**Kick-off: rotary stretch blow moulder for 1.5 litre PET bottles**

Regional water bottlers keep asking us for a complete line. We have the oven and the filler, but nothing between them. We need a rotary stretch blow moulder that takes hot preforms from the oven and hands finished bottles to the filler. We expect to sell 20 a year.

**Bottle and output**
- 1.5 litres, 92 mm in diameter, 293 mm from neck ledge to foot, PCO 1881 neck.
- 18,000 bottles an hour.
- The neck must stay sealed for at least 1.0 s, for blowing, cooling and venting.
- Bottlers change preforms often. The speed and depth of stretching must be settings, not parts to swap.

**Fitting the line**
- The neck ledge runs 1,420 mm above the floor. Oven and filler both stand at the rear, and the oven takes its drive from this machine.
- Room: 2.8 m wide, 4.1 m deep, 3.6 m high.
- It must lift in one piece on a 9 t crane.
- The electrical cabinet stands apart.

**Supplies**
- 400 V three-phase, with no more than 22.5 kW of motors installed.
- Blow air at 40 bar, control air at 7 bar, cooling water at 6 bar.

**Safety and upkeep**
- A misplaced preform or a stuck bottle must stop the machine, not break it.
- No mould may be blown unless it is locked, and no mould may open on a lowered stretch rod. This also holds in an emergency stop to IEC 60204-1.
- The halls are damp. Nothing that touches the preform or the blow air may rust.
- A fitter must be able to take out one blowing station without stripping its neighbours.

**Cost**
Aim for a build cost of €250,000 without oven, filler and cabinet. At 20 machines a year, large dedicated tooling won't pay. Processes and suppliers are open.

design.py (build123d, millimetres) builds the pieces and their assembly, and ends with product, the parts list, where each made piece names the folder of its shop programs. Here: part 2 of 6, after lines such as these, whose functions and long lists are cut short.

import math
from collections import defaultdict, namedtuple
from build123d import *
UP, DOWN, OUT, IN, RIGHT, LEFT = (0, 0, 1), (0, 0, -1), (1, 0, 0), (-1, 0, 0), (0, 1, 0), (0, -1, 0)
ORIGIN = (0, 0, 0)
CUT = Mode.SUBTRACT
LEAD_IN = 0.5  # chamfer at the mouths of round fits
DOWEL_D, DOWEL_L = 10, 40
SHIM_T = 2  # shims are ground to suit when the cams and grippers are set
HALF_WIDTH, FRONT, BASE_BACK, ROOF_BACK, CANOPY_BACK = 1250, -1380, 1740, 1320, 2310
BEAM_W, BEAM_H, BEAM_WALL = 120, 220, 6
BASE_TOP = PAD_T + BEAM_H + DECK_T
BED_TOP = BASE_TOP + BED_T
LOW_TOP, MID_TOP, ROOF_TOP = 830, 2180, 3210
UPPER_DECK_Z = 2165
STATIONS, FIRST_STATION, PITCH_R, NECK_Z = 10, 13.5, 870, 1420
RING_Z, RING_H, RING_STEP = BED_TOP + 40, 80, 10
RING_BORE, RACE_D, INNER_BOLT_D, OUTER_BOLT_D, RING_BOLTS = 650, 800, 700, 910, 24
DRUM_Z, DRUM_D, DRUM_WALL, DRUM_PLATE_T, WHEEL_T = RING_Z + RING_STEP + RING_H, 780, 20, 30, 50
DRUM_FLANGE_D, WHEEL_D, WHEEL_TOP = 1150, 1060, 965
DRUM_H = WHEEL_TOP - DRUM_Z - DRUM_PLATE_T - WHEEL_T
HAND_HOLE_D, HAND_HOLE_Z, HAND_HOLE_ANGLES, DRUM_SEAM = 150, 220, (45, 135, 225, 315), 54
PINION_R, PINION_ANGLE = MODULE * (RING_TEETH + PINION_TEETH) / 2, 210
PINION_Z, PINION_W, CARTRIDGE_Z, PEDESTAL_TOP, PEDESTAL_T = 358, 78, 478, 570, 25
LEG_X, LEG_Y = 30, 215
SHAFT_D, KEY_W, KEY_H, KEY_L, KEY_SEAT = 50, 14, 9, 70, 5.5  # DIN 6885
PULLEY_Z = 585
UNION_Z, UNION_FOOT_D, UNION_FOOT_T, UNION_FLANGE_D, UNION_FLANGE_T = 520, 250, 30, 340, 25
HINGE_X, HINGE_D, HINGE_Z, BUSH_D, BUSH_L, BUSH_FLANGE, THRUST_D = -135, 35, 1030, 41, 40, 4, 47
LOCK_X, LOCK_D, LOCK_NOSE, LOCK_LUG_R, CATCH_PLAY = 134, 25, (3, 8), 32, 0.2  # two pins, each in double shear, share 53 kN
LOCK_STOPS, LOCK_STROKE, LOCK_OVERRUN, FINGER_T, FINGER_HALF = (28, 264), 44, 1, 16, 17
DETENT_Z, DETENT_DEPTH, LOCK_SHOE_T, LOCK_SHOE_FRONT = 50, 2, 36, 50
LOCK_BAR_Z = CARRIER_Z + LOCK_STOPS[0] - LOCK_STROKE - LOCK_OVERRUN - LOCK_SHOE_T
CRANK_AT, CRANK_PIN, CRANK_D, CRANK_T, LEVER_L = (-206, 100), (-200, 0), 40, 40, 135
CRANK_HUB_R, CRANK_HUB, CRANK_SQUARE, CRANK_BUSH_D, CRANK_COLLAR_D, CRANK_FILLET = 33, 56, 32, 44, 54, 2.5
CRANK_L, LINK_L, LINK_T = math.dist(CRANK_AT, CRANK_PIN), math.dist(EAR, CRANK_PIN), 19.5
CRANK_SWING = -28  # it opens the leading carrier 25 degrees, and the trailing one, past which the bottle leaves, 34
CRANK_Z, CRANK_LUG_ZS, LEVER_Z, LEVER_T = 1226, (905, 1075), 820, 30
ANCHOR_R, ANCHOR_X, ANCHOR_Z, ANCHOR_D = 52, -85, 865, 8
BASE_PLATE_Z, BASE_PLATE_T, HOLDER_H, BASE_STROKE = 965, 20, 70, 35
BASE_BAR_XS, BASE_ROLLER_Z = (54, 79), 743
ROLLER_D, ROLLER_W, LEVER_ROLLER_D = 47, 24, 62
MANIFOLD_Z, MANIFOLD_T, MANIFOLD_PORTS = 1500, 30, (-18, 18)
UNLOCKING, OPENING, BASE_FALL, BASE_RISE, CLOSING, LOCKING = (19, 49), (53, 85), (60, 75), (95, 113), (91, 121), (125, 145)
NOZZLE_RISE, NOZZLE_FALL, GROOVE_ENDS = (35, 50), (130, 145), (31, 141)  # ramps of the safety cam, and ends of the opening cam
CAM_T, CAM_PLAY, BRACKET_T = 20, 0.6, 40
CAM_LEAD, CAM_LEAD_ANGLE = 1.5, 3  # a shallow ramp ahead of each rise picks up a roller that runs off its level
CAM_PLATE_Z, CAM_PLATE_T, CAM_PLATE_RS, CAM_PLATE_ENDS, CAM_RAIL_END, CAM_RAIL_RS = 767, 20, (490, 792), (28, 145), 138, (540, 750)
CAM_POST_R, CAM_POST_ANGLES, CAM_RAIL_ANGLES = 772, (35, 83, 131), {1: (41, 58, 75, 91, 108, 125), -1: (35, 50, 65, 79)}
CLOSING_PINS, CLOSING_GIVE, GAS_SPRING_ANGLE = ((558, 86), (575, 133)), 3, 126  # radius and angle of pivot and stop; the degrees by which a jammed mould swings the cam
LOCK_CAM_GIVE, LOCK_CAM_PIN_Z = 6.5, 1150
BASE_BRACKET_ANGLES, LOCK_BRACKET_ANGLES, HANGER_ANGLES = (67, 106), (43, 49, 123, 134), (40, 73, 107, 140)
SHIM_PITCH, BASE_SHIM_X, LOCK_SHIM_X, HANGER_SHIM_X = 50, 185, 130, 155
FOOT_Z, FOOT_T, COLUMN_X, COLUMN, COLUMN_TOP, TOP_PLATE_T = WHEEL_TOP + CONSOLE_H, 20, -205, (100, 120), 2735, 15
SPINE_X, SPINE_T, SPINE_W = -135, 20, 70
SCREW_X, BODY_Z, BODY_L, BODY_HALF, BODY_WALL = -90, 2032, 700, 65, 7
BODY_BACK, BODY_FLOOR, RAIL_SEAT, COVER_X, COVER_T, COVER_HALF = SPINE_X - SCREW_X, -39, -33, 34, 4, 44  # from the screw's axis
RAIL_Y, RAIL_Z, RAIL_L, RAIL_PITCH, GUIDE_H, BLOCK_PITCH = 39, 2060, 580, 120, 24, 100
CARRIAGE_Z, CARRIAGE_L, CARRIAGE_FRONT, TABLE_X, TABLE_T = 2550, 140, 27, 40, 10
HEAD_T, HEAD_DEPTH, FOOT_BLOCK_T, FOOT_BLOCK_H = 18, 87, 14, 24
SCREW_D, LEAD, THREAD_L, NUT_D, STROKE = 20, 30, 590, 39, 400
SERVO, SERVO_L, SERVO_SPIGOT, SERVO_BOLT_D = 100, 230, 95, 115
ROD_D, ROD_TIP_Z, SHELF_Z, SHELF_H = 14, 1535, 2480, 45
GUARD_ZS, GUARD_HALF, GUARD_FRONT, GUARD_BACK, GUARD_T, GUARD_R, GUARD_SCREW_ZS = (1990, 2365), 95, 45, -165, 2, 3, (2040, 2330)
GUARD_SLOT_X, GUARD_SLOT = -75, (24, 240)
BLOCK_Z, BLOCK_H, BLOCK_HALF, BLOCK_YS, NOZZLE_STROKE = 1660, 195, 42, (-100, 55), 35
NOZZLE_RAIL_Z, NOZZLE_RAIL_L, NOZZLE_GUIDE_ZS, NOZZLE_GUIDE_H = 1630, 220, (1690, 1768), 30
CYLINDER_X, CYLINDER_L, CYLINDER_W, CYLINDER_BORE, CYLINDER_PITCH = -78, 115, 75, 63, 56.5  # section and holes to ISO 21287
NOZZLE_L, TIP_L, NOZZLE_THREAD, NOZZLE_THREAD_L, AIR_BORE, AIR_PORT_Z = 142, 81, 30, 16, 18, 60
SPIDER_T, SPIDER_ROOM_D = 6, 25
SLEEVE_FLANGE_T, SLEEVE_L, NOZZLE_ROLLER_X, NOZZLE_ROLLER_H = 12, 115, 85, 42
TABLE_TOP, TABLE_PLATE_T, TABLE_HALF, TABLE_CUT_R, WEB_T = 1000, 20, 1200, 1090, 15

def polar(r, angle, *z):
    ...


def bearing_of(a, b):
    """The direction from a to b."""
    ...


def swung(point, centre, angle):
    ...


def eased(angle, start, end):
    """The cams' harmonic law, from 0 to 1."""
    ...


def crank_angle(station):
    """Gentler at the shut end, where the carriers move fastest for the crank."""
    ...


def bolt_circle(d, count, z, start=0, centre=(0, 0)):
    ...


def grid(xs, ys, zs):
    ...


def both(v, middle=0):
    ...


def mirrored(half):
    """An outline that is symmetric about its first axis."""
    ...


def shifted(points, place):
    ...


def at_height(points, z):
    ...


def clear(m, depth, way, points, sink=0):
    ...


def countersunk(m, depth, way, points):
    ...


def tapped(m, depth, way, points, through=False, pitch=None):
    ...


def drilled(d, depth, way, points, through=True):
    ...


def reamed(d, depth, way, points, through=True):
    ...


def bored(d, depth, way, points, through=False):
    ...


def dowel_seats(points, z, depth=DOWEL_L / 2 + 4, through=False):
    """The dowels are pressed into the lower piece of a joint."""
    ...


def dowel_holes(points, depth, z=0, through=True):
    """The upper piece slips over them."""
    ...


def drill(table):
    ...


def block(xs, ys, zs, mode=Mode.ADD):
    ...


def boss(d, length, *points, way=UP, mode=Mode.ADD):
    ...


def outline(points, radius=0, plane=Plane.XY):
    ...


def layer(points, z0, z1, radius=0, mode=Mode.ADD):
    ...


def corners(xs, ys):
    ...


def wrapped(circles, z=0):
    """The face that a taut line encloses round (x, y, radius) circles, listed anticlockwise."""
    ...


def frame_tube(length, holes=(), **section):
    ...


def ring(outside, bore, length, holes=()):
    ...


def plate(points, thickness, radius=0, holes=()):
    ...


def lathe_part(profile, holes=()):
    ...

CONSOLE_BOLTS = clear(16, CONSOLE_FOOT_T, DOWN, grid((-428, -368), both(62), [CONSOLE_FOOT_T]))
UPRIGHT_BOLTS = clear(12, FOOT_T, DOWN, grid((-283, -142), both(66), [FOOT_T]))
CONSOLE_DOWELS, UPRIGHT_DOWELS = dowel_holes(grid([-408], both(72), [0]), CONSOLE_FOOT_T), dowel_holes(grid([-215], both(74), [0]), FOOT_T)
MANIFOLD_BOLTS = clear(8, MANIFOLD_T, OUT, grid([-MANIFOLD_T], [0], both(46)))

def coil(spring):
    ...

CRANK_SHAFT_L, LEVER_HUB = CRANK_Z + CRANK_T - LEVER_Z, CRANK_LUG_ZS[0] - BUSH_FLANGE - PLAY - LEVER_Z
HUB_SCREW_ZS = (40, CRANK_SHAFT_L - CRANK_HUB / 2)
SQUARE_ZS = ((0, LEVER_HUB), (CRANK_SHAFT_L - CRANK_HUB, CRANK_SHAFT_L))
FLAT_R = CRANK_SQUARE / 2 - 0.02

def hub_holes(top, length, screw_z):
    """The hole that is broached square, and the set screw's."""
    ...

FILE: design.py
CRANK_HOLES = [*hub_holes(CRANK_T, CRANK_HUB, CRANK_T - CRANK_HUB / 2), tapped(12, CRANK_T, DOWN, [(CRANK_L, 0, CRANK_T)], True)]
LEVER_HOLES = [*hub_holes(LEVER_HUB, LEVER_HUB, HUB_SCREW_ZS[0]), reamed(24, LEVER_T, UP, [(LEVER_L, 0, 0)]), tapped(8, 16, DOWN, [(ANCHOR_R, 0, LEVER_T)])]


def crank_shaft_blank():
    r, low, (high, top) = CRANK_D / 2 - 0.02, CRANK_LUG_ZS[1] + BUSH_FLANGE - LEVER_Z, SQUARE_ZS[1]
    with BuildPart() as blank:
        with BuildSketch(Plane.XZ) as profile:
            Polygon((0, 0), (FLAT_R - 1, 0), (r, 3), (r, low), (CRANK_COLLAR_D / 2, low), (CRANK_COLLAR_D / 2, high), (r, high), (r, top - 3), (FLAT_R - 1, top), (0, top), align=None)
            fillet(profile.vertices().sort_by_distance((r, low))[0], CRANK_FILLET)  # the overhung crank bends it most here
        revolve(axis=Axis.Z)
    return blank.part


def make_crank_shaft():
    """Squares carry the torque: 450 N m, reversing in each stroke."""
    with BuildPart() as shaft:
        add(crank_shaft_blank())
        for z0, z1 in SQUARE_ZS:
            with Locations((0, 0, z0)), PolarLocations(FLAT_R, 4):
                Box(5, CRANK_D, z1 - z0, align=(Align.MIN, Align.CENTER, Align.MIN), mode=CUT)
    return shaft.part


def broached(z0, z1):
    layer(corners(both(CRANK_SQUARE / 2), both(CRANK_SQUARE / 2)), z0, z1, 2, CUT)


def make_crank():
    with BuildPart() as crank:
        extrude(wrapped([(0, 0, CRANK_HUB_R), (CRANK_L, 0, 17)]), CRANK_T)
        boss(2 * CRANK_HUB_R, CRANK_HUB, (0, 0, CRANK_T), way=DOWN)
        drill(CRANK_HOLES)
        broached(CRANK_T - CRANK_HUB, CRANK_T)
    return crank.part


def make_cam_lever():
    with BuildPart() as lever:
        extrude(wrapped([(0, 0, CRANK_HUB_R), (LEVER_L, 0, 26)]), LEVER_T)
        boss(2 * CRANK_HUB_R, LEVER_HUB)
        drill(LEVER_HOLES)
        broached(0, LEVER_HUB)
    return lever.part


HOOK_R = ANCHOR_D / 2 + 1.5


def lever_spring_ends(crank):
    """Where the spring's hooks meet their anchors, on the lever and on the console."""
    x, y = swung((CRANK_AT[0] + ANCHOR_R, CRANK_AT[1]), CRANK_AT, bearing_of(CRANK_AT, CRANK_PIN) + crank)
    return (round(x + HOOK_R, 2), y, ANCHOR_Z), (ANCHOR_X - HOOK_R, y, ANCHOR_Z)


LEVER_SPRING, PULLED_LEVER_SPRING = [dict(wire=3, outer=22, active_coils=20, free_length=95, fitted_length=round(math.dist(*lever_spring_ends(a)), 2)) for a in (0, CRANK_SWING)]


def make_lever_spring():
    """It keeps the mould shut, and the lever's roller on the opening cam."""
    return coil(LEVER_SPRING)


def make_lever_spring_pulled():
    return coil(PULLED_LEVER_SPRING)


LINK_HOLES = [reamed(20, LINK_T, DOWN, grid((0, LINK_L), [0], [LINK_T]))]


def make_link():
    with BuildPart() as link:
        extrude(wrapped([(0, 0, 20), (LINK_L, 0, 20)]), LINK_T)
        drill(LINK_HOLES)
    return link.part


BASE_PORT_Y, FEED_PORT_Y = -17, 15
MANIFOLD_HOLES = [MANIFOLD_BOLTS, drilled(10, 80, LEFT, grid([-MANIFOLD_T / 2], [40], MANIFOLD_PORTS)),
                  *[tapped(12, 12, (0, -s, 0), grid([-MANIFOLD_T / 2], [s * 40], MANIFOLD_PORTS), pitch=1.5) for s in (1, -1)],
                  *[tapped(m, 11, OUT, grid([-MANIFOLD_T], [y], MANIFOLD_PORTS), pitch=1.5) for m, y in ((12, BASE_PORT_Y), (16, FEED_PORT_Y))]]


def make_water_manifold():
    with BuildPart() as manifold:
        block((-MANIFOLD_T, 0), both(40), both(60))
        drill(MANIFOLD_HOLES)
    return manifold.part


# ---------------------------------------------------------------- Fixed cams
def groove_flank(station, offset):
    """A point of a flank of the groove: beside the roller of a station that stands at this angle."""
    def roller(angle):
        x, y = swung((CRANK_AT[0] + LEVER_L, CRANK_AT[1]), CRANK_AT, bearing_of(CRANK_AT, CRANK_PIN) + crank_angle(angle))
        return swung((PITCH_R + x, y), (0, 0), angle)

    x, y = roller(station)
    offset += CAM_PLAY / 2 * (1 - crank_angle(station) / CRANK_SWING)  # a shut mould rests on its parting faces, with the roller clear of both walls
    return swung((x + offset, y), (x, y), bearing_of(roller(station - 0.001), roller(station + 0.001)) - 90)


CAM_PLATE_BOLTS = drilled(16, CAM_PLATE_T, DOWN, [polar(CAM_POST_R, a, CAM_PLATE_T) for a in CAM_POST_ANGLES])  # room to centre the cams on the wheel
CAM_RAIL_BOLTS = {side: countersunk(10, CAM_T, DOWN, [polar(r - side * 18, a, CAM_T) for a in CAM_RAIL_ANGLES[side]]) for side, r in zip((-1, 1), CAM_RAIL_RS)}
CAM_PIN, CAM_PIN_WASHER, CAM_SLOT_W = (16, 25, 12, 18, 24, 7), (30, 17, 4), 17  # a shoulder screw is the pivot of each yielding cam, and another its stop
CLOSING_PIVOT, CLOSING_STOP = [polar(*pin) for pin in CLOSING_PINS]
TRIP_L, TRIP_W, TRIP_H, TRIP_GAP = 40, 26, 12, 2
TRIP_BOLTS = clear(4, TRIP_H, DOWN, grid((16, 32), [0], [TRIP_H]))
CLOSING_TAIL = polar(CAM_RAIL_RS[0], CAM_RAIL_END)
CLOSING_REACH = math.dist(CLOSING_PIVOT, CLOSING_TAIL)
CLOSING_TRIP = Pos(*CLOSING_PIVOT, CAM_PLATE_T) * Rot(0, 0, bearing_of(CLOSING_PIVOT, CLOSING_TAIL)) * Pos(CLOSING_REACH + TRIP_GAP, 3, 0)  # the cam's tail covers it as it gives way
CAM_PLATE_HOLES = [CAM_PLATE_BOLTS, *[tapped(10, CAM_PLATE_T, DOWN, at_height(h.points, CAM_PLATE_T), True) for h in CAM_RAIL_BOLTS.values()],
                   tapped(12, CAM_PLATE_T, DOWN, at_height([CLOSING_PIVOT, CLOSING_STOP], CAM_PLATE_T), True), tapped(4, 12, DOWN, at_height(shifted(TRIP_BOLTS.points, CLOSING_TRIP), CAM_PLATE_T))]


def sector(rs, zs, angles):
    with BuildSketch(mode=Mode.PRIVATE) as face:
        with BuildLine():
            for r, angle in zip(rs, angles):
                CenterArc((0, 0), r, angles[0], angles[1] - angles[0])
                Line(*[polar(v, angle) for v in rs])
        make_face()
    extrude(Pos(0, 0, min(zs)) * face.sketch, max(zs) - min(zs), dir=UP)


def make_cam_plate():
    with BuildPart() as part:
        sector(CAM_PLATE_RS, (0, CAM_PLATE_T), CAM_PLATE_ENDS)
        drill(CAM_PLATE_HOLES)
    return part.part


GAS_SPRING_Z, ABUTMENT_T = CAM_PLATE_T + 13, 25
ABUTMENT_HOLES = [tapped(24, ABUTMENT_T + 1, IN, [(CAM_PLATE_RS[0], 0, GAS_SPRING_Z)], True, 1.5)]


def make_spring_abutment():
    """Welded to the cam plate's inner edge, it carries the closing cam's gas spring"""
    with BuildPart() as part:
        sector((CAM_PLATE_RS[0] - ABUTMENT_T, CAM_PLATE_RS[0]), (0, 60), both(5))
        drill(ABUTMENT_HOLES)
    return part.part


# A wall of the groove in which the levers' rollers run: its side, the stations' angles between its arcs and curves, the flare of its mouth, and where its back begins
Rail = namedtuple("Rail", "side marks flare start")
OPENING_CAM = Rail(1, (GROOVE_ENDS[0], GROOVE_ENDS[0] + 5, *OPENING, *CLOSING, GROOVE_ENDS[1]), 8, CAM_PLATE_ENDS[0])
BRAKING_CAM = Rail(-1, OPENING_CAM.marks[:4], 8, CAM_PLATE_ENDS[0])
CLOSING_CAM = Rail(-1, (OPENING[1] + 1, CLOSING[0] - 2, *CLOSING, CAM_RAIL_END - 2), 2, OPENING[1] - 1.2)


def rail_track(rail, steps=28):
    """Its mouth, and then arcs and curves in turn, each as a list of points."""
    offset, (mouth, *marks) = rail.side * LEVER_ROLLER_D / 2 - CAM_PLAY * (rail.side < 0), rail.marks
    return [[groove_flank(mouth, offset + rail.side * rail.flare), groove_flank(marks[0], offset)],
            *[[groove_flank(a + (b - a) * k / steps, offset) for k in range(steps + 1)] for a, b in zip(marks, marks[1:])]]


def cam_rail(rail, end):
    mouth, *runs = rail_track(rail)
    back = [polar(CAM_RAIL_RS[rail.side > 0], a) for a in (end, (rail.start + end) / 2, rail.start)]
    with BuildSketch(mode=Mode.PRIVATE) as face:
        with BuildLine():
            Polyline(back[-1], *mouth)
            for k, points in enumerate(runs):
                Spline(*points) if k % 2 else ThreePointArc(*points[::14])
            Line(runs[-1][-1], back[0])
            ThreePointArc(*back)
        make_face()
    extrude(face.sketch, CAM_T, dir=UP)


def make_opening_cam():
    with BuildPart() as cam:
        cam_rail(OPENING_CAM, CAM_RAIL_END)
        drill([CAM_RAIL_BOLTS[1]])
    return cam.part


def make_braking_cam():
    """It slows the opening mould"""
    with BuildPart() as cam:
        cam_rail(BRAKING_CAM, CLOSING_CAM.start - 1)
        drill([CAM_RAIL_BOLTS[-1]])
    return cam.part


def stop_slot(pivot, stop, give):
    """The centres of the ends of a slot in a yielding cam; at rest and at full swing its ends bear on the stop pin."""
    end = swung(stop, pivot, -give)
    inset = (CAM_SLOT_W - CAM_PIN[0]) / 2
    return [swung((a[0] + inset, a[1]), a, bearing_of(a, b)) for a, b in ((stop, end), (end, stop))]


CLOSING_SLOT = stop_slot(CLOSING_PIVOT, CLOSING_STOP, CLOSING_GIVE)
CLOSING_CAM_HOLES = [drilled(6.6, CAM_T, DOWN, [polar(CLOSING_PINS[0][0], a, CAM_T) for a in (97, 112, 127)]),  # they hold it on the mill
                     reamed(CAM_PIN[0], CAM_T, DOWN, [(*CLOSING_PIVOT, CAM_T)])]


def make_closing_cam():
    """A gas spring holds it on its stop; a mould that can't shut swings it inward and trips the drive"""
    with BuildPart() as cam:
        cam_rail(CLOSING_CAM, CAM_RAIL_END)
        extrude(wrapped([(*end, CAM_SLOT_W / 2) for end in CLOSING_SLOT]), CAM_T, dir=UP, mode=CUT)
        drill(CLOSING_CAM_HOLES)
    return cam.part


# A rolled strip: its mean radius, the height of its dwell, the side that the roller runs on, its depth, ends, ramps (foot, crest), lift, brackets and screw heights
Strip = namedtuple("Strip", "r z side depth ends ramps lift brackets screw_zs")
ROLLER_MID = 1 + ROLLER_W / 2
LOCK_ROLLER_INSET = 6  # the roller runs inside the middle of its rails, clear of their brackets and the trip switch
LOCK_ROLLER_Z, LOCK_CAM_R = LOCK_BAR_Z + LOCK_SHOE_T / 2, PITCH_R + LOCK_X + LOCK_SHOE_FRONT + ROLLER_MID + LOCK_ROLLER_INSET
NOZZLE_ROLLER_Z = BLOCK_Z + BLOCK_H + NOZZLE_ROLLER_H
LOCK_LIFT = LOCK_STROKE - CAM_PLAY  # the detent draws the bar the rest of the way
UNLOCK_CAM = Strip(LOCK_CAM_R, LOCK_ROLLER_Z + LOCK_LIFT - ROLLER_D / 2, 1, 90, (UNLOCKING[0] - CAM_LEAD_ANGLE, UNLOCKING[1] + 2), [UNLOCKING], LOCK_LIFT, LOCK_BRACKET_ANGLES[:2], (1015, 1039))
LOCK_CAM = Strip(LOCK_CAM_R - CAM_PIN_WASHER[2], LOCK_ROLLER_Z + ROLLER_D / 2 + CAM_PLAY, -1, 95, (LOCKING[0] - CAM_LEAD_ANGLE, LOCKING[1] + CAM_LEAD_ANGLE), [LOCKING], LOCK_LIFT,
                 LOCK_BRACKET_ANGLES[2:], ())
LOCK_RAIL = UNLOCK_CAM._replace(ends=LOCK_CAM.ends, ramps=[LOCKING[::-1]], brackets=LOCK_CAM.brackets)
BASE_CAM = Strip(PITCH_R + BASE_BAR_XS[1] + ROLLER_MID, BASE_ROLLER_Z + ROLLER_D / 2 - BASE_STROKE, -1, 98, (BASE_FALL[0] - CAM_LEAD_ANGLE, BASE_RISE[1] + CAM_LEAD_ANGLE),
                 [BASE_FALL, BASE_RISE[::-1]], BASE_STROKE, BASE_BRACKET_ANGLES, (786, 814))
NOZZLE_CAM = Strip(PITCH_R + NOZZLE_ROLLER_X + ROLLER_MID, NOZZLE_ROLLER_Z + NOZZLE_STROKE - ROLLER_D / 2 - 1, 1, 105, (NOZZLE_RISE[0] - CAM_LEAD_ANGLE, NOZZLE_FALL[1] + CAM_LEAD_ANGLE),
                   [NOZZLE_RISE, NOZZLE_FALL[::-1]], NOZZLE_STROKE, HANGER_ANGLES, (1820, 1848))


def ramp_points(cam, foot, crest, off=0, steps=24):
    """Angles along the lead and the ramp, and the track's height there from the dwell; the roller's centre follows the law. off moves them toward the roller."""
    run, reach = cam.r * math.radians(crest - foot), ROLLER_D / 2 - off
    points = [(foot - math.copysign(CAM_LEAD_ANGLE, run), off - cam.lift - CAM_LEAD)]
    for k in range(steps + 1):
        angle, slope = foot + (crest - foot) * k / steps, math.atan(cam.lift * math.pi / 2 / run * math.sin(math.pi * k / steps))
        points.append((angle + math.degrees(reach * math.sin(slope) / cam.r), cam.lift * (eased(angle, foot, crest) - 1) + ROLLER_D / 2 - reach * math.cos(slope)))
    return [(angle, cam.side * z) for angle, z in points]


def strip_holes(cam):
    return [countersunk(10, CAM_T + 1, polar(1, a, 0), [polar(cam.r - CAM_T / 2 - 0.1, a, z - cam.z) for z in cam.screw_zs]) for a in cam.brackets if cam.screw_zs]


def holding_holes(cam):
    """A strip that is too long for the vise is screwed to the mill's plate by its ends"""
    return drilled(7.5, cam.depth, (0, 0, cam.side), [polar(cam.r, end - inset, -cam.side * cam.depth) for end, inset in zip(cam.ends, both(0.55))])


def strip_cam(cam, *holes):
    """The track is level along each radius, so that the roller bears on its whole width."""
    with BuildPart() as strip:
        sector(both(CAM_T / 2, cam.r), (cam.side * 5, -cam.side * cam.depth), (cam.ends[0] + 0.01, cam.ends[1] - 0.01))
        for ramp in cam.ramps:
            sections = [outline(corners(both(CAM_T, cam.r), (z + cam.side * 0.02 * (k > 12), cam.side * 8)), plane=Plane.XZ.rotated((0, 0, a))) for k, (a, z) in enumerate(ramp_points(cam, *ramp))]
            loft(sections[:2], mode=CUT)
            loft(sections[1:], mode=CUT)
        block(both(2 * cam.r), both(2 * cam.r), (0, cam.side * 10), CUT)  # the dwell
        drill([*strip_holes(cam), *holes])
    return strip.part


def make_unlock_cam():
    """At full speed it slows the rising bar by less than 1 g, so the roller stays on it."""
    return strip_cam(UNLOCK_CAM, holding_holes(UNLOCK_CAM))


def make_lock_rail():
    """Under the lock cam, it slows the falling bar"""
    return strip_cam(LOCK_RAIL)


# The lock cam's stop and spring, seen from outside the wheel at its second bracket: along the track and up from the dwell
LOCK_CAM_FACE = Plane(polar(LOCK_CAM.r - CAM_T / 2, LOCK_CAM.brackets[1], 0), polar(1, LOCK_CAM.brackets[1] + 90, 0), polar(1, LOCK_CAM.brackets[1], 0))
LOCK_CAM_ARM = LOCK_CAM.r * math.sin(math.radians(LOCK_CAM.brackets[1] - LOCK_CAM.brackets[0]))
LOCK_SLOT = stop_slot((-LOCK_CAM_ARM, LOCK_CAM_PIN_Z - LOCK_CAM.z), (0, LOCK_CAM_PIN_Z - LOCK_CAM.z), LOCK_CAM_GIVE + 0.07)
TRIP_SPRING_X, TRIP_SPRING_Y, TRIP_ANCHOR_ZS = 28, 45, (1012, 1155)  # outward from the bracket's face, along the track, and the heights of the hooks
TRIP_SPRING_AT = swung((LOCK_CAM_R + CAM_T / 2 + TRIP_SPRING_X, TRIP_SPRING_Y), (0, 0), LOCK_CAM.brackets[1])
TRIP_ANCHOR = tapped(8, 14, polar(-1, bearing_of(ORIGIN, TRIP_SPRING_AT), 0), [polar(LOCK_CAM.r + CAM_T / 2, bearing_of(ORIGIN, TRIP_SPRING_AT), TRIP_ANCHOR_ZS[1] - LOCK_CAM.z)])
LOCK_CAM_HOLES = [reamed(CAM_PIN[0], CAM_T + 1, polar(1, LOCK_CAM.brackets[0], 0), [polar(LOCK_CAM.r - CAM_T / 2 - 0.1, LOCK_CAM.brackets[0], LOCK_CAM_PIN_Z - LOCK_CAM.z)]),
                  TRIP_ANCHOR]
TRIP_SPRING = dict(wire=3.5, outer=28, active_coils=16, free_length=100, fitted_length=TRIP_ANCHOR_ZS[1] - TRIP_ANCHOR_ZS[0] - 2 * HOOK_R)


def make_lock_cam():
    """A spring holds it on its stop; pins that can't go home lift it and trip the drive, so no unlocked mould is blown."""
    with BuildPart() as cam:
        add(strip_cam(LOCK_CAM))
        extrude(LOCK_CAM_FACE * wrapped([(*end, CAM_SLOT_W / 2) for end in LOCK_SLOT]), 2 * CAM_T, both=True, mode=CUT)
        drill(LOCK_CAM_HOLES)
    return cam.part


def make_lock_cam_spring():
    return coil(TRIP_SPRING)


def make_base_cam():
    return strip_cam(BASE_CAM, holding_holes(BASE_CAM))


def make_nozzle_cam():
    return strip_cam(NOZZLE_CAM)


# The brackets lie flat: x runs outward from the cam's back, y upward from the face that they are screwed to
def cam_threads(z, cam):
    return tapped(10, 20, OUT, [(0, h - z, BRACKET_T / 2) for h in cam.screw_zs])


LOCK_BRACKET_BOLTS = clear(12, 20, LEFT, grid(both(SHIM_PITCH / 2, LOCK_SHIM_X), [20 + SHIM_T], [BRACKET_T / 2]))
LOCK_TRIP = Pos(TRIP_GAP - CAM_PIN_WASHER[2], 113, BRACKET_T)  # the lifted cam uncovers it
LOCK_BRACKET_HOLES = [LOCK_BRACKET_BOLTS, cam_threads(TABLE_TOP, UNLOCK_CAM), tapped(12, 22, OUT, [(0, LOCK_CAM_PIN_Z - TABLE_TOP, BRACKET_T / 2)]),
                      tapped(8, 15, UP, [(TRIP_SPRING_X, TRIP_ANCHOR_ZS[0] - TABLE_TOP, 0)]), tapped(4, 12, DOWN, at_height(shifted(TRIP_BOLTS.points, LOCK_TRIP), BRACKET_T))]
BASE_BRACKET_BOLTS = clear(12, 60, RIGHT, grid(both(SHIM_PITCH / 2, BASE_SHIM_X), [-60 - SHIM_T], [BRACKET_T / 2]))
BASE_BRACKET_HOLES = [BASE_BRACKET_BOLTS, cam_threads(LOW_TOP, BASE_CAM)]
HANGER_XS = both(SHIM_PITCH / 2, HANGER_SHIM_X)
HANGER_HOLES = [tapped(12, 28, LEFT, grid(HANGER_XS, [-SHIM_T], [BRACKET_T / 2])), cam_threads(UPPER_DECK_Z, NOZZLE_CAM)]


def make_lock_cam_bracket():
    return plate([(0, SHIM_T), (175, SHIM_T), (175, 20 + SHIM_T), (88, 20 + SHIM_T), (75, 110), (35, 165), (0, 165)], BRACKET_T, 5, LOCK_BRACKET_HOLES)


def make_base_cam_bracket():
    return plate(corners((0, 235), (-60 - SHIM_T, -SHIM_T)), BRACKET_T, holes=BASE_BRACKET_HOLES)


def make_cam_hanger():
    return plate([(0, -365), (60, -365), (200, -50), (200, -SHIM_T), (105, -SHIM_T), (30, -300), (0, -300)], BRACKET_T, 5, HANGER_HOLES)


def make_cam_shim():
    return plate(corners(both(40), both(BRACKET_T / 2)), SHIM_T, 3, [clear(12, SHIM_T, UP, grid(both(SHIM_PITCH / 2), [0], [0]))])


def shim_place(x, way):
    """On the face that a bracket is screwed to, in the bracket's frame."""
    return Plane(origin=(x, 0, BRACKET_T / 2), x_dir=OUT, z_dir=way).location


def bracket_place(cam, angle, z):
    return Rot(0, 0, angle) * Pos(cam.r + CAM_T / 2, BRACKET_T / 2, z) * Rot(90, 0, 0)


# ---------------------------------------------------------------- Stretch unit
SPINE_Z = FOOT_Z + FOOT_T
COLUMN_L, COLUMN_WALL = COLUMN_TOP - SPINE_Z, 5
COLUMN_HOLES = [drilled(8, COLUMN_WALL, OUT, [(-COLUMN[0] / 2, 0, 40)])]  # a vent for welding
BODY_BOLTS = clear(6, BODY_FLOOR - BODY_BACK, IN, grid([BODY_FLOOR], [0], range(60, 571, 85)))
NOZZLE_RAIL_BOLTS = clear(5, 17.5, IN, grid([17.5], [0], range(20, NOZZLE_RAIL_L, 60)), sink=8.5)
DRIVE_BOLTS = clear(6, 6, DOWN, grid([0], both(68), [6]))
TOP_PLATE_HOLES = [tapped(6, TOP_PLATE_T, DOWN, at_height(DRIVE_BOLTS.points, TOP_PLATE_T), True)]
EAR_HALF = GUARD_HALF - GUARD_T
SPINE_HOLES = [tapped(6, SPINE_T, IN, [(0, y, z + BODY_Z - SPINE_Z) for _, y, z in BODY_BOLTS.points], True),
               tapped(5, SPINE_T, IN, [(0, y, z + NOZZLE_RAIL_Z - SPINE_Z) for _, y, z in NOZZLE_RAIL_BOLTS.points], True),
               *[tapped(6, 17, (0, -s, 0), grid([-SPINE_T / 2], [s * EAR_HALF], [z - SPINE_Z for z in GUARD_SCREW_ZS])) for s in (1, -1)]]


def make_upright_foot():
    return plate(corners((-305, -122), both(85)), FOOT_T, 8, [UPRIGHT_BOLTS, UPRIGHT_DOWELS])


def make_upright_column():
    return frame_tube(COLUMN_L, COLUMN_HOLES, w=COLUMN[0], h=COLUMN[1], wall=COLUMN_WALL)


def make_upright_top():
    return plate(corners((-65, 60), both(80)), TOP_PLATE_T, 6, TOP_PLATE_HOLES)


def make_upright_spine():
    """The seat of module and nozzle rail, with four ears for the guard."""
    ears = [p for z in GUARD_SCREW_ZS for p in ((z - 15, SPINE_W / 2), (z - 15, EAR_HALF), (z + 15, EAR_HALF), (z + 15, SPINE_W / 2))]
    edge = mirrored([(SPINE_Z, SPINE_W / 2), *ears, (COLUMN_TOP - 10, SPINE_W / 2)])
    with BuildPart() as spine:
        extrude(outline([(y, z - SPINE_Z) for z, y in edge], 3, Plane.YZ), SPINE_T, dir=IN)
        drill(SPINE_HOLES)
    return spine.part


# The module's pieces stand on the ball screw's axis
INSIDE_HALF = BODY_HALF - BODY_WALL
BODY_SECTION = mirrored([(BODY_BACK, BODY_HALF - 2), (BODY_BACK + 2, BODY_HALF),
                         *[p for x in (-28, -8) for p in ((x - 3, BODY_HALF), (x - 3, BODY_HALF - 3), (x + 3, BODY_HALF - 3), (x + 3, BODY_HALF))],
                         (32, BODY_HALF), (37, BODY_HALF - 4), (37, INSIDE_HALF), (RAIL_SEAT, INSIDE_HALF), (RAIL_SEAT, 26), (BODY_FLOOR, 20)])
RAIL_BOLTS = clear(4, 12.5, IN, grid([12.5], [0], [20 + RAIL_PITCH * k for k in range(5)]), sink=5.3)
HEAD_BOLTS = clear(6, COVER_X - RAIL_SEAT, IN, grid([COVER_X], both(RAIL_Y - 3), (-18, -56)), sink=17)
FOOT_BLOCK_BOLTS = clear(6, COVER_X - RAIL_SEAT, IN, grid([COVER_X], both(RAIL_Y - 3), [FOOT_BLOCK_H / 2]), sink=17)
FLAG_Z, FLAG_W, FLAG_T, FLAG_TIP, SWITCH_X, SWITCH_OVERRUN = 35, 12, 2, -6, -18, 1  # the flag's edge reaches each switch this far past the end of the stroke
SWITCH_HOLES = tapped(8, BODY_WALL, RIGHT, grid([SWITCH_X], [-BODY_HALF], both((STROKE + FLAG_W) / 2 + SWITCH_OVERRUN, CARRIAGE_Z + FLAG_Z - STROKE / 2 - BODY_Z)), True, 1)
GREASE_X, GREASE_ZS, NUT_GREASE_Z = 10, both(BLOCK_PITCH / 2 - 16), 60  # a nipple for each guide block and one for the nut, reached with the carriage at the top
GREASE_POINTS = {1: [*GREASE_ZS, NUT_GREASE_Z], -1: GREASE_ZS}
BODY_HOLES = [BODY_BOLTS, SWITCH_HOLES,
              *[drilled(10, BODY_WALL, (0, -s, 0), grid([GREASE_X], [s * BODY_HALF], [z + CARRIAGE_Z - BODY_Z for z in zs])) for s, zs in GREASE_POINTS.items()],
              tapped(4, RAIL_SEAT - BODY_BACK, OUT, grid([BODY_BACK], both(RAIL_Y), [z + RAIL_Z - BODY_Z for _, _, z in RAIL_BOLTS.points]), True),
              tapped(6, RAIL_SEAT - BODY_BACK, OUT, [(BODY_BACK, y, z % BODY_L) for _, y, z in HEAD_BOLTS.points + FOOT_BLOCK_BOLTS.points], True)]
COVER_SECTION = mirrored([(0, COVER_HALF), (2, COVER_HALF), (COVER_T, COVER_HALF - 8)])
COVER_BOLTS = clear(4, COVER_T, IN, grid([COVER_T], both(22), (12, BODY_L - 12)))


def make_module_body():
    return plate(BODY_SECTION, BODY_L, holes=BODY_HOLES)


def make_module_cover():
    return plate(COVER_SECTION, BODY_L, holes=[COVER_BOLTS])


SERVO_BOLTS = clear(8, 10, DOWN, bolt_circle(SERVO_BOLT_D, 4, 10, 45))
RETAINER_T, FIXED_BEARING_W, BUFFER_AT = 4, 18, (12, 44)
BUFFER_H = CARRIAGE_Z - CARRIAGE_L / 2 - STROKE - BODY_Z - FOOT_BLOCK_H
HARD_STOP_H = BUFFER_H - 2  # it ends an overrun with the rod's tip 1 mm off the base mould
COUPLING_ROOM, WINDOW_HALF, WINDOW_ZS, WINDOW_R, WINDOW_FLOOR = (48, 80), 13, (-56, -6), 7, 18
HEAD_NOTCH_D, HEAD_NOTCHES = 10, grid([14], both(68), [0])
RETAINER_BOLTS = clear(5, RETAINER_T, UP, grid([0], both(23), [0]))
HEAD_HOLES = [bored(SERVO_SPIGOT, 4, DOWN, [(0, 0, HEAD_T)]), tapped(8, HEAD_T, DOWN, at_height(SERVO_BOLTS.points, HEAD_T), True),
              bored(32, FIXED_BEARING_W, UP, [(0, 0, -HEAD_DEPTH)]), tapped(5, 15, UP, at_height(RETAINER_BOLTS.points, -HEAD_DEPTH)), tapped(6, 12, UP, [(*BUFFER_AT, -HEAD_DEPTH)]),
              HEAD_BOLTS, tapped(4, 10, IN, [(COVER_X, y, z - BODY_L) for _, y, z in COVER_BOLTS.points if z > BODY_L / 2])]
FOOT_BLOCK_HOLES = [bored(32, 13, DOWN, [(0, 0, FOOT_BLOCK_H)]), tapped(6, 12, DOWN, grid(BUFFER_AT[:1], both(BUFFER_AT[1] + 3), [FOOT_BLOCK_H])),
                    tapped(12, 18, UP, [(CYLINDER_X - SCREW_X, 0, -FOOT_BLOCK_T)], pitch=1.25),
                    FOOT_BLOCK_BOLTS, tapped(4, 10, IN, [(COVER_X, y, z) for _, y, z in COVER_BOLTS.points if z < BODY_L / 2])]


def make_module_head():
    """Motor flange, coupling housing and seat of the fixed bearing in one piece."""
    with BuildPart() as head:
        layer(mirrored([(-52, 60), (-44, 68), (44, 68), (52, 60)]), 0, HEAD_T)
        boss(HEAD_NOTCH_D, HEAD_T, *HEAD_NOTCHES, mode=CUT)
        block((RAIL_SEAT, COVER_X), both(INSIDE_HALF - 0.5), (-HEAD_DEPTH, 0))
        boss(*COUPLING_ROOM, (0, 0, HEAD_T), way=DOWN, mode=CUT)
        boss(28, HEAD_DEPTH, way=DOWN, mode=CUT)
        extrude(outline(corners(both(WINDOW_HALF), WINDOW_ZS), WINDOW_R, Plane.YZ.offset(WINDOW_FLOOR)), 30, dir=OUT, mode=CUT)  # reaches the coupling's screws
        drill(HEAD_HOLES)
    return head.part


def make_module_foot():
    with BuildPart() as foot:
        layer(corners((BODY_BACK, COVER_X + COVER_T), both(BODY_HALF)), -FOOT_BLOCK_T, 0, 4)
        block((RAIL_SEAT, COVER_X), both(INSIDE_HALF - 0.5), (0, FOOT_BLOCK_H))
        drill(FOOT_BLOCK_HOLES)
    return foot.part


def make_bearing_retainer():
    with BuildPart() as retainer:
        layer(corners(both(21), both(31)), 0, RETAINER_T, 8)
        boss(27, RETAINER_T, mode=CUT)
        drill([RETAINER_BOLTS])
    return retainer.part


CARRIAGE_BACK = RAIL_SEAT + GUIDE_H
NUT_BOLTS = clear(5, 10, DOWN, [polar(25, a, 10) for a in (30, 150, 210, 330)])
BLOCK_BOLTS = clear(4, CARRIAGE_FRONT - CARRIAGE_BACK, IN, grid([CARRIAGE_FRONT], [y for c in both(RAIL_Y) for y in both(13, c)], both(BLOCK_PITCH / 2)))
TABLE_BOLTS = clear(6, TABLE_T, IN, grid([TABLE_T], both(51), both(30)))
CARRIAGE_HOLES = [BLOCK_BOLTS, tapped(6, 18, IN, [(TABLE_X, y, z) for _, y, z in TABLE_BOLTS.points]), bored(NUT_D, 40, DOWN, [(0, 0, CARRIAGE_L / 2)]),
                  drilled(24, CARRIAGE_L, DOWN, [(0, 0, CARRIAGE_L / 2)]), tapped(5, 13, DOWN, at_height(NUT_BOLTS.points, CARRIAGE_L / 2))]
NIPPLE_THREADS = [tapped(6, 9, (0, -s, 0), grid([GREASE_X], [s * (INSIDE_HALF - 1)], zs)) for s, zs in GREASE_POINTS.items()]
GREASE_WAYS = [*[drilled(3, 20, (0, -s, 0), grid([GREASE_X], [s * (INSIDE_HALF - 1)], GREASE_ZS), through=False) for s in (1, -1)],
               drilled(4, 42, LEFT, [(GREASE_X, INSIDE_HALF - 1, NUT_GREASE_Z)]), drilled(3, GREASE_X - CARRIAGE_BACK + 1, OUT, grid([CARRIAGE_BACK], both(RAIL_Y), GREASE_ZS), through=False)]
TABLE_EDGE = BODY_HALF + 1
FLAG_BOLTS = clear(4, FLAG_T, RIGHT, grid([TABLE_T / 2], [-TABLE_EDGE - FLAG_T], both(16, FLAG_Z + 10)))
CARRIAGE_TABLE_HOLES = [TABLE_BOLTS, tapped(4, 8, RIGHT, shifted(FLAG_BOLTS.points, Pos(0, FLAG_T, 0)))]


def make_carriage():
    with BuildPart() as carriage:
        block((CARRIAGE_BACK, CARRIAGE_FRONT), both(INSIDE_HALF - 1), both(CARRIAGE_L / 2))
        block((-CARRIAGE_FRONT, CARRIAGE_BACK), both(21.5), both(CARRIAGE_L / 2))  # houses the nut, between the guide blocks
        for s in (1, -1):  # bars that reach out beside the cover
            block((CARRIAGE_FRONT, TABLE_X), (s * (COVER_HALF + 1), s * (INSIDE_HALF - 1)), both(40))
        drill(CARRIAGE_HOLES + NIPPLE_THREADS + GREASE_WAYS)
    return carriage.part


def make_carriage_table():
    with BuildPart() as table:
        extrude(outline(corners(both(TABLE_EDGE), both(80)), 3, Plane.YZ), TABLE_T, dir=OUT)
        drill(CARRIAGE_TABLE_HOLES)
    return table.part


def make_switch_flag():
    (low, high), tip, (bottom, top) = both(FLAG_W / 2, FLAG_Z), FLAG_TIP - TABLE_X, [z + v for (_, _, z), v in zip(FLAG_BOLTS.points, (-12, 6))]
    with BuildPart() as flag:
        extrude(outline([(TABLE_T, bottom), (TABLE_T, top), (-2, top), (-2, high), (tip, high), (tip, low), (-2, low), (-2, bottom)], 2, Plane.XZ.offset(TABLE_EDGE)), FLAG_T, dir=LEFT)
        drill([FLAG_BOLTS])
    return flag.part


BRACKET_X = SCREW_X + TABLE_X + TABLE_T
SHELF_ZS = (SHELF_Z - CARRIAGE_Z, SHELF_Z + SHELF_H - CARRIAGE_Z)
SHELF_FRONT = 72
ROD_BRACKET_HOLES = [TABLE_BOLTS, drilled(12.5, SHELF_H, UP, [(-BRACKET_X, 0, SHELF_ZS[0])]),
                     tapped(8, 14, IN, [(SHELF_FRONT, 0, SHELF_ZS[0] + 12)]), tapped(5, 10, DOWN, grid([SHELF_FRONT - 8], both(18), SHELF_ZS[1:]))]


def make_rod_bracket():
    low, high = SHELF_ZS
    with BuildPart() as bracket:
        block((0, TABLE_T), both(59), (low, 62))
        with BuildSketch(Plane.XZ) as gusset:
            Polygon((0, low), (SHELF_FRONT, low), (SHELF_FRONT, high), (TABLE_T, 48), (TABLE_T, 62), (0, 62), align=None)
            fillet(gusset.vertices().sort_by_distance((TABLE_T, 48))[0], 10)
        extrude(amount=39, both=True)
        extrude(outline(corners(both(31), (high, 90)), 9, Plane.YZ.offset(TABLE_T)), 70, dir=OUT, mode=CUT)  # leaves two gussets
        drill(ROD_BRACKET_HOLES)
    return bracket.part


ROD_L, ROD_STUD, ROD_THREAD_Z, ROD_CONE_ZS = SHELF_Z - ROD_TIP_Z, 75, -18, (-26, -22)
ROD_NUT_H, ROD_WASHER = 10.8, (24, 13, 2.5)


def make_stretch_rod():
    """Two nuts clamp it to the bracket and set its height; the cone leads it through the seal."""
    r, (low, high) = ROD_D / 2 - 0.02, ROD_CONE_ZS
    return lathe_part([(0, -ROD_L), (3, -ROD_L), (5.5, 1.5 - ROD_L), (r, 5 - ROD_L), (r, low), (6, high), (6, ROD_STUD - 1.2), (4.8, ROD_STUD), (0, ROD_STUD)])


GUARD_H = GUARD_ZS[1] - GUARD_ZS[0]
GUARD_BOLTS = [clear(6, GUARD_T, (0, -s, 0), grid([SPINE_X - SPINE_T / 2], [s * GUARD_HALF], [z - GUARD_ZS[0] for z in GUARD_SCREW_ZS])) for s in (1, -1)]


def guard_slot():
    with BuildSketch(Plane.XZ, mode=Mode.PRIVATE) as slot:
        with Locations((GUARD_SLOT_X, GUARD_H / 2)):
            SlotOverall(GUARD_SLOT[1], GUARD_SLOT[0], rotation=90)
    extrude(slot.sketch, GUARD_HALF, both=True, mode=CUT)


def make_guard():
    """Front and one flank; the channel is too deep for the brake, so the other flank is welded on"""
    with BuildPart() as guard:
        layer(corners((GUARD_BACK - 20, GUARD_FRONT), (-GUARD_HALF - 20, GUARD_HALF)), 0, GUARD_H, GUARD_R + GUARD_T)
        layer(corners((GUARD_BACK - 30, GUARD_FRONT - GUARD_T), (-GUARD_HALF - 30, EAR_HALF)), 0, GUARD_H, GUARD_R, CUT)
        block((GUARD_BACK, GUARD_FRONT), both(GUARD_HALF), (0, GUARD_H), Mode.INTERSECT)
        guard_slot()
        drill(GUARD_BOLTS[:1])
    return guard.part


def make_guard_flank():
    with BuildPart() as flank:
        block((GUARD_BACK, GUARD_FRONT - GUARD_T), (-GUARD_HALF, -EAR_HALF), (0, GUARD_H))
        guard_slot()
        drill(GUARD_BOLTS[1:])
    return flank.part


# The nozzle's pieces stand on the rod's axis
SLIDE_BACK, SLIDE_T, SLIDE_HALF = SPINE_X + NOZZLE_GUIDE_H, 20, 38
SLIDE_BOLTS = clear(5, -BLOCK_HALF - SLIDE_BACK, IN, grid([-BLOCK_HALF], both(16), [v for z in NOZZLE_GUIDE_ZS for v in both(18, z - BLOCK_Z)]), sink=19)
NOZZLE_BLOCK_BOLTS = clear(8, 2 * BLOCK_HALF, IN, grid([BLOCK_HALF], (BLOCK_YS[0] + 12, BLOCK_YS[1] - 12), (12, BLOCK_H - 12)), sink=9)
CYLINDER_BOLTS = clear(6, CYLINDER_L, DOWN, [(v, v, CYLINDER_L) for v in both(CYLINDER_PITCH / 2)], sink=6)
VALVE_W = 70

VALVE_BOLTS = clear(8, VALVE_W, RIGHT, grid(both(31), [-VALVE_W], (28, BLOCK_H - 88)), sink=9)
FLANGE_BOLTS = clear(6, SLEEVE_FLANGE_T, DOWN, grid(both(29), both(29), [SLEEVE_FLANGE_T]))
SLIDE_HOLES = [SLIDE_BOLTS, tapped(6, 13, DOWN, [(CYLINDER_X + x, y, BLOCK_H) for x, y, _ in CYLINDER_BOLTS.points]),
               *[tapped(8, SLIDE_T, IN, [(-BLOCK_HALF, y, z) for _, y, z in NOZZLE_BLOCK_BOLTS.points if (y < 0) == through], through) for through in (True, False)]]
AIR_PORT, SEAL_D, SEAL_T, SEAL_SEAT = (0, BLOCK_YS[0], AIR_PORT_Z), 30, 5, 4  # the flat seals are squeezed by a fifth
BLOCK_ENDS = [(UP, ORIGIN), (DOWN, (0, 0, BLOCK_H))]
NOZZLE_BLOCK_HOLES = [NOZZLE_BLOCK_BOLTS, drilled(AIR_BORE, BLOCK_H, DOWN, [(0, 0, BLOCK_H)]), drilled(SEAL_D, SEAL_SEAT, RIGHT, [AIR_PORT], through=False),
                      drilled(16, -BLOCK_YS[0], RIGHT, [AIR_PORT], through=False), *[drilled(SPIDER_ROOM_D, 32, way, [end], through=False) for way, end in BLOCK_ENDS],
                      *[tapped(NOZZLE_THREAD, NOZZLE_THREAD_L + 3, way, [end], pitch=1.5) for way, end in BLOCK_ENDS],
                      tapped(6, 16, DOWN, at_height(FLANGE_BOLTS.points, BLOCK_H)), tapped(8, 22, RIGHT, [(x, BLOCK_YS[0], z) for x, _, z in VALVE_BOLTS.points]),
                      tapped(6, 12, LEFT, grid([0], BLOCK_YS[1:], range(60, 151, 45)))]
FLANGE_NOSE = 25
SLEEVE_FLANGE_HOLES = [FLANGE_BOLTS, reamed(20, FLANGE_NOSE, IN, [(NOZZLE_ROLLER_X, 0, NOZZLE_ROLLER_H)])]


def make_nozzle_slide():
    with BuildPart() as slide:
        block((-BLOCK_HALF - SLIDE_T, -BLOCK_HALF), BLOCK_YS, (0, BLOCK_H))
        ledge, root = CYLINDER_X - SLIDE_HALF, (SLIDE_BACK, BLOCK_H - 25)  # the cylinder's seat
        with BuildSketch(Plane.XZ.offset(SLIDE_HALF)) as side:
            Polygon((SLIDE_BACK, 0), (-BLOCK_HALF, 0), (-BLOCK_HALF, BLOCK_H), (ledge, BLOCK_H), (ledge, BLOCK_H - 15), root, align=None)
            fillet(side.vertices().sort_by_distance(root)[0], 12)
        extrude(amount=SLIDE_HALF + BLOCK_YS[1], dir=RIGHT)
        drill(SLIDE_HOLES)
    return slide.part


def make_nozzle_block():
    with BuildPart() as part:
        block(both(BLOCK_HALF), BLOCK_YS, (0, BLOCK_H))
        drill(NOZZLE_BLOCK_HOLES)
    return part.part


def make_sleeve_flange():
    """The square flange under the guide sleeve; its nose carries the safety roller."""
    with BuildPart() as flange:
        layer(mirrored([(-39, 39), (39, 39), (NOZZLE_ROLLER_X, 18)]), 0, SLEEVE_FLANGE_T)
        block((NOZZLE_ROLLER_X - FLANGE_NOSE, NOZZLE_ROLLER_X), both(18), (0, NOZZLE_ROLLER_H + 18))
        boss(NOZZLE_THREAD + 1, SLEEVE_FLANGE_T, mode=CUT)
        drill(SLEEVE_FLANGE_HOLES)
    return flange.part


def make_rod_spider():
    """It steadies the rod, and the air passes its three flats. Sleeve and nozzle each clamp one; the upper one keeps the rod seal in"""
    with BuildPart() as spider:
        add(ring(NOZZLE_THREAD - 1.8, ROD_D + 0.2, SPIDER_T))
        layer([polar(18, 120 * k) for k in range(3)], 0, SPIDER_T, mode=Mode.INTERSECT)
    return spider.part


def spanner_hole(r, z):
    return drilled(6, 4, IN, [(r, 0, z)], through=False)


def threaded_end(shoulder, end):
    """The M30 x 1.5 stub from its end to a shoulder, with chamfer and relief; it goes in with thread sealant."""
    r, s = NOZZLE_THREAD / 2, math.copysign(1, shoulder - end)
    return [(r - 1, end), (r, end + s), (r, shoulder - 3 * s), (r - 1.2, shoulder - 3 * s), (r - 1.2, shoulder)]


SLEEVE_STUB, SEAL_L, ROD_BUSH_L = SLEEVE_FLANGE_T + NOZZLE_THREAD_L, 7.5, 25
ROD_SEAL_L = 6
SLEEVE_HOLES, NOZZLE_HOLES = [spanner_hole(19, 80)], [spanner_hole(32, -14)]
TIP_HOLES = [tapped(NOZZLE_THREAD, NOZZLE_THREAD_L + 3, DOWN, [ORIGIN], pitch=1.5), spanner_hole(31, -22)]


def make_guide_sleeve():
    return lathe_part([(11, 1.5 - SLEEVE_STUB), (11.5, -SLEEVE_STUB), *threaded_end(0, -SLEEVE_STUB), (22, 0), (22, 14), (17, 18), (17, 55), (19, 57), (19, SLEEVE_L - 2), (17, SLEEVE_L), (9.5, SLEEVE_L),
                       (9, SLEEVE_L - LEAD_IN), (9, SLEEVE_L - ROD_BUSH_L), (7.5, SLEEVE_L - ROD_BUSH_L), (7.5, SEAL_L - SLEEVE_STUB), (11, SEAL_L - SLEEVE_STUB)], SLEEVE_HOLES)


def make_nozzle_tube():
    rings = [p for z in range(-34, -110, -16) for p in ((30, z), (37, z), (37, z - 9), (30, z - 9))]
    stub = threaded_end(-NOZZLE_L, -NOZZLE_L - NOZZLE_THREAD_L)[::-1]
    return lathe_part([(AIR_BORE / 2, NOZZLE_THREAD_L - 8), (SPIDER_ROOM_D / 2, NOZZLE_THREAD_L), *threaded_end(0, NOZZLE_THREAD_L), (32, 0), (32, -27), (30, -27), *rings[:-1],
                       (26, rings[-1][1]), (26, -NOZZLE_L), *stub, (AIR_BORE / 2, stub[-1][1])], NOZZLE_HOLES)


def make_nozzle_tip():
    return lathe_part([(AIR_BORE / 2, 0), (30, 0), (31, -1), (31, -44), (30, -44), (30, -47), (31, -47), (31, 2 - TIP_L), (29, -TIP_L), (15, -TIP_L), (15, 4 - TIP_L), (AIR_BORE / 2, 4 - TIP_L)], TIP_HOLES)


# ---------------------------------------------------------------- Wheel and main drive
INNER_RING_BOLTS = clear(16, RING_H, DOWN, bolt_circle(INNER_BOLT_D, RING_BOLTS, RING_H), sink=17)
DRUM_BOLTS = clear(16, DRUM_PLATE_T, DOWN, bolt_circle(OUTER_BOLT_D, RING_BOLTS, DRUM_PLATE_T))
INNER_RING_DOWELS = dowel_holes(bolt_circle(INNER_BOLT_D, 2, 0, 180 / RING_BOLTS), DOWEL_L / 2 + 4, through=False)
DRUM_DOWELS = dowel_holes(bolt_circle(OUTER_BOLT_D, 2, 0, 180 / RING_BOLTS), DRUM_PLATE_T)
RING_SEAT_HOLES = [tapped(16, RING_Z - BED_TOP, DOWN, at_height(INNER_RING_BOLTS.points, RING_Z - BED_TOP), True), dowel_seats(INNER_RING_DOWELS.points, RING_Z - BED_TOP)]
STATION_ANGLES = [FIRST_STATION + 360 * k / STATIONS for k in range(STATIONS)]
UNION_BOLTS = clear(12, UNION_FLANGE_T, DOWN, bolt_circle(300, 6, UNION_FLANGE_T))


def station_place(angle):
    return Rot(0, 0, angle) * Pos(PITCH_R, 0, 0)


def at_stations(holes):
    return [p for a in STATION_ANGLES for p in at_height(shifted(holes.points, station_place(a)), WHEEL_T)]


WHEEL_HOLES = [tapped(16, WHEEL_T, DOWN, at_stations(CONSOLE_BOLTS), True), dowel_seats(at_stations(CONSOLE_DOWELS), WHEEL_T), tapped(12, 28, DOWN, at_height(UNION_BOLTS.points, WHEEL_T)),
               drilled(50, WHEEL_T, DOWN, bolt_circle(INNER_BOLT_D - 20, 2, WHEEL_T, FIRST_STATION + 180 / STATIONS))]


def make_ring_seat():
    return ring(RACE_D - 6, RING_BORE - 20, RING_Z - BED_TOP, RING_SEAT_HOLES)


def make_drum_flange():
    return ring(DRUM_FLANGE_D, DRUM_D - 2 * DRUM_WALL - 6, DRUM_PLATE_T, [DRUM_BOLTS, DRUM_DOWELS])


def make_wheel_plate():
    """The union lifts out through its bore, and a long key reaches the fixed ring's bolts through two holes"""
    return ring(WHEEL_D, UNION_FOOT_D + 10, WHEEL_T, WHEEL_HOLES)


def make_drum_shell():
    middle = (DRUM_D - DRUM_WALL) / 2
    with BuildPart() as shell:
        add(ring(DRUM_D, DRUM_D - 2 * DRUM_WALL, DRUM_H))
        for angle in HAND_HOLE_ANGLES:  # cut before rolling, so their walls point at the axis
            for r in both(30, middle):
                with BuildSketch(Plane(origin=polar(r, angle, HAND_HOLE_Z), x_dir=polar(1, angle + 90, 0), z_dir=polar(1, angle, 0))):
                    Circle(HAND_HOLE_D / 2)
                    scale(by=(r / middle, 1, 1))
            loft(ruled=True, mode=CUT)
    return shell.part


PEDESTAL = Rot(0, 0, PINION_ANGLE) * Pos(PINION_R, 0, 0)
PEDESTAL_FEET = [PEDESTAL * Pos(LEG_X, s * LEG_Y, BED_TOP) * Rot(0, 0, 90 - 90 * s) for s in (1, -1)]
PEDESTAL_BOLTS = clear(16, PEDESTAL_T, DOWN, grid(both(70), [70], [PEDESTAL_T]))
CARTRIDGE_L, CARTRIDGE_FLANGE, PINION_BEARING_W = PULLEY_Z - CARTRIDGE_Z, PULLEY_Z - PEDESTAL_TOP, 27
CARTRIDGE_BOLTS = clear(10, CARTRIDGE_FLANGE, DOWN, bolt_circle(165, 4, CARTRIDGE_L, 45), sink=6)
GEAR_COVER_D, GEAR_COVER_WALL, GEAR_COVER_Z, GEAR_COVER_LID_T = 273, 4, BED_TOP + 5, 10
GEAR_COVER_L = PEDESTAL_TOP - PEDESTAL_T - GEAR_COVER_LID_T - GEAR_COVER_Z
GEAR_COVER_WINDOWS = ((30.5, RING_Z + RING_STEP - 3, DRUM_Z - 3), (68.5, DRUM_Z - 3, DRUM_Z + DRUM_PLATE_T + 3))  # half angle and heights, for the gear and for the drum's flange
GEAR_COVER_BOLTS = clear(6, PEDESTAL_T, DOWN, bolt_circle(226, 4, PEDESTAL_T, 45))
GREASE_LINE_Z, GREASE_BEND = PINION_Z + PINION_W / 2, polar(PINION_R + 220, PINION_ANGLE)
GREASE_OUTLET = tapped(8, GEAR_COVER_WALL + 1, IN, [(GEAR_COVER_D / 2, 0, GREASE_LINE_Z - GEAR_COVER_Z)], True, 1)
GREASE_PORT_HALF, GREASE_PORT_H = 15, 52
GREASE_PORT = Pos(GREASE_PORT_HALF - HALF_WIDTH, GREASE_BEND[1], BASE_TOP)
GREASE_PORT_HOLES = [drilled(4, 2 * GREASE_PORT_HALF, OUT, [(-GREASE_PORT_HALF, 0, GREASE_PORT_H)]), tapped(6, 9, OUT, [(-GREASE_PORT_HALF, 0, GREASE_PORT_H)]),
                     tapped(8, 12, IN, [(GREASE_PORT_HALF, 0, GREASE_PORT_H)], pitch=1)]
PEDESTAL_TOP_HOLES = [tapped(10, PEDESTAL_T, DOWN, at_height(CARTRIDGE_BOLTS.points, PEDESTAL_T), True), GEAR_COVER_BOLTS]
HUB_KEYWAY = SHAFT_D / 2 + 3.8


def make_pedestal_foot():
    return plate(corners(both(105), (-55, 100)), PEDESTAL_T, 8, [PEDESTAL_BOLTS])


def make_pedestal_leg():
    return frame_tube(PEDESTAL_TOP - BED_TOP - 2 * PEDESTAL_T, w=160, h=80, wall=BEAM_WALL)
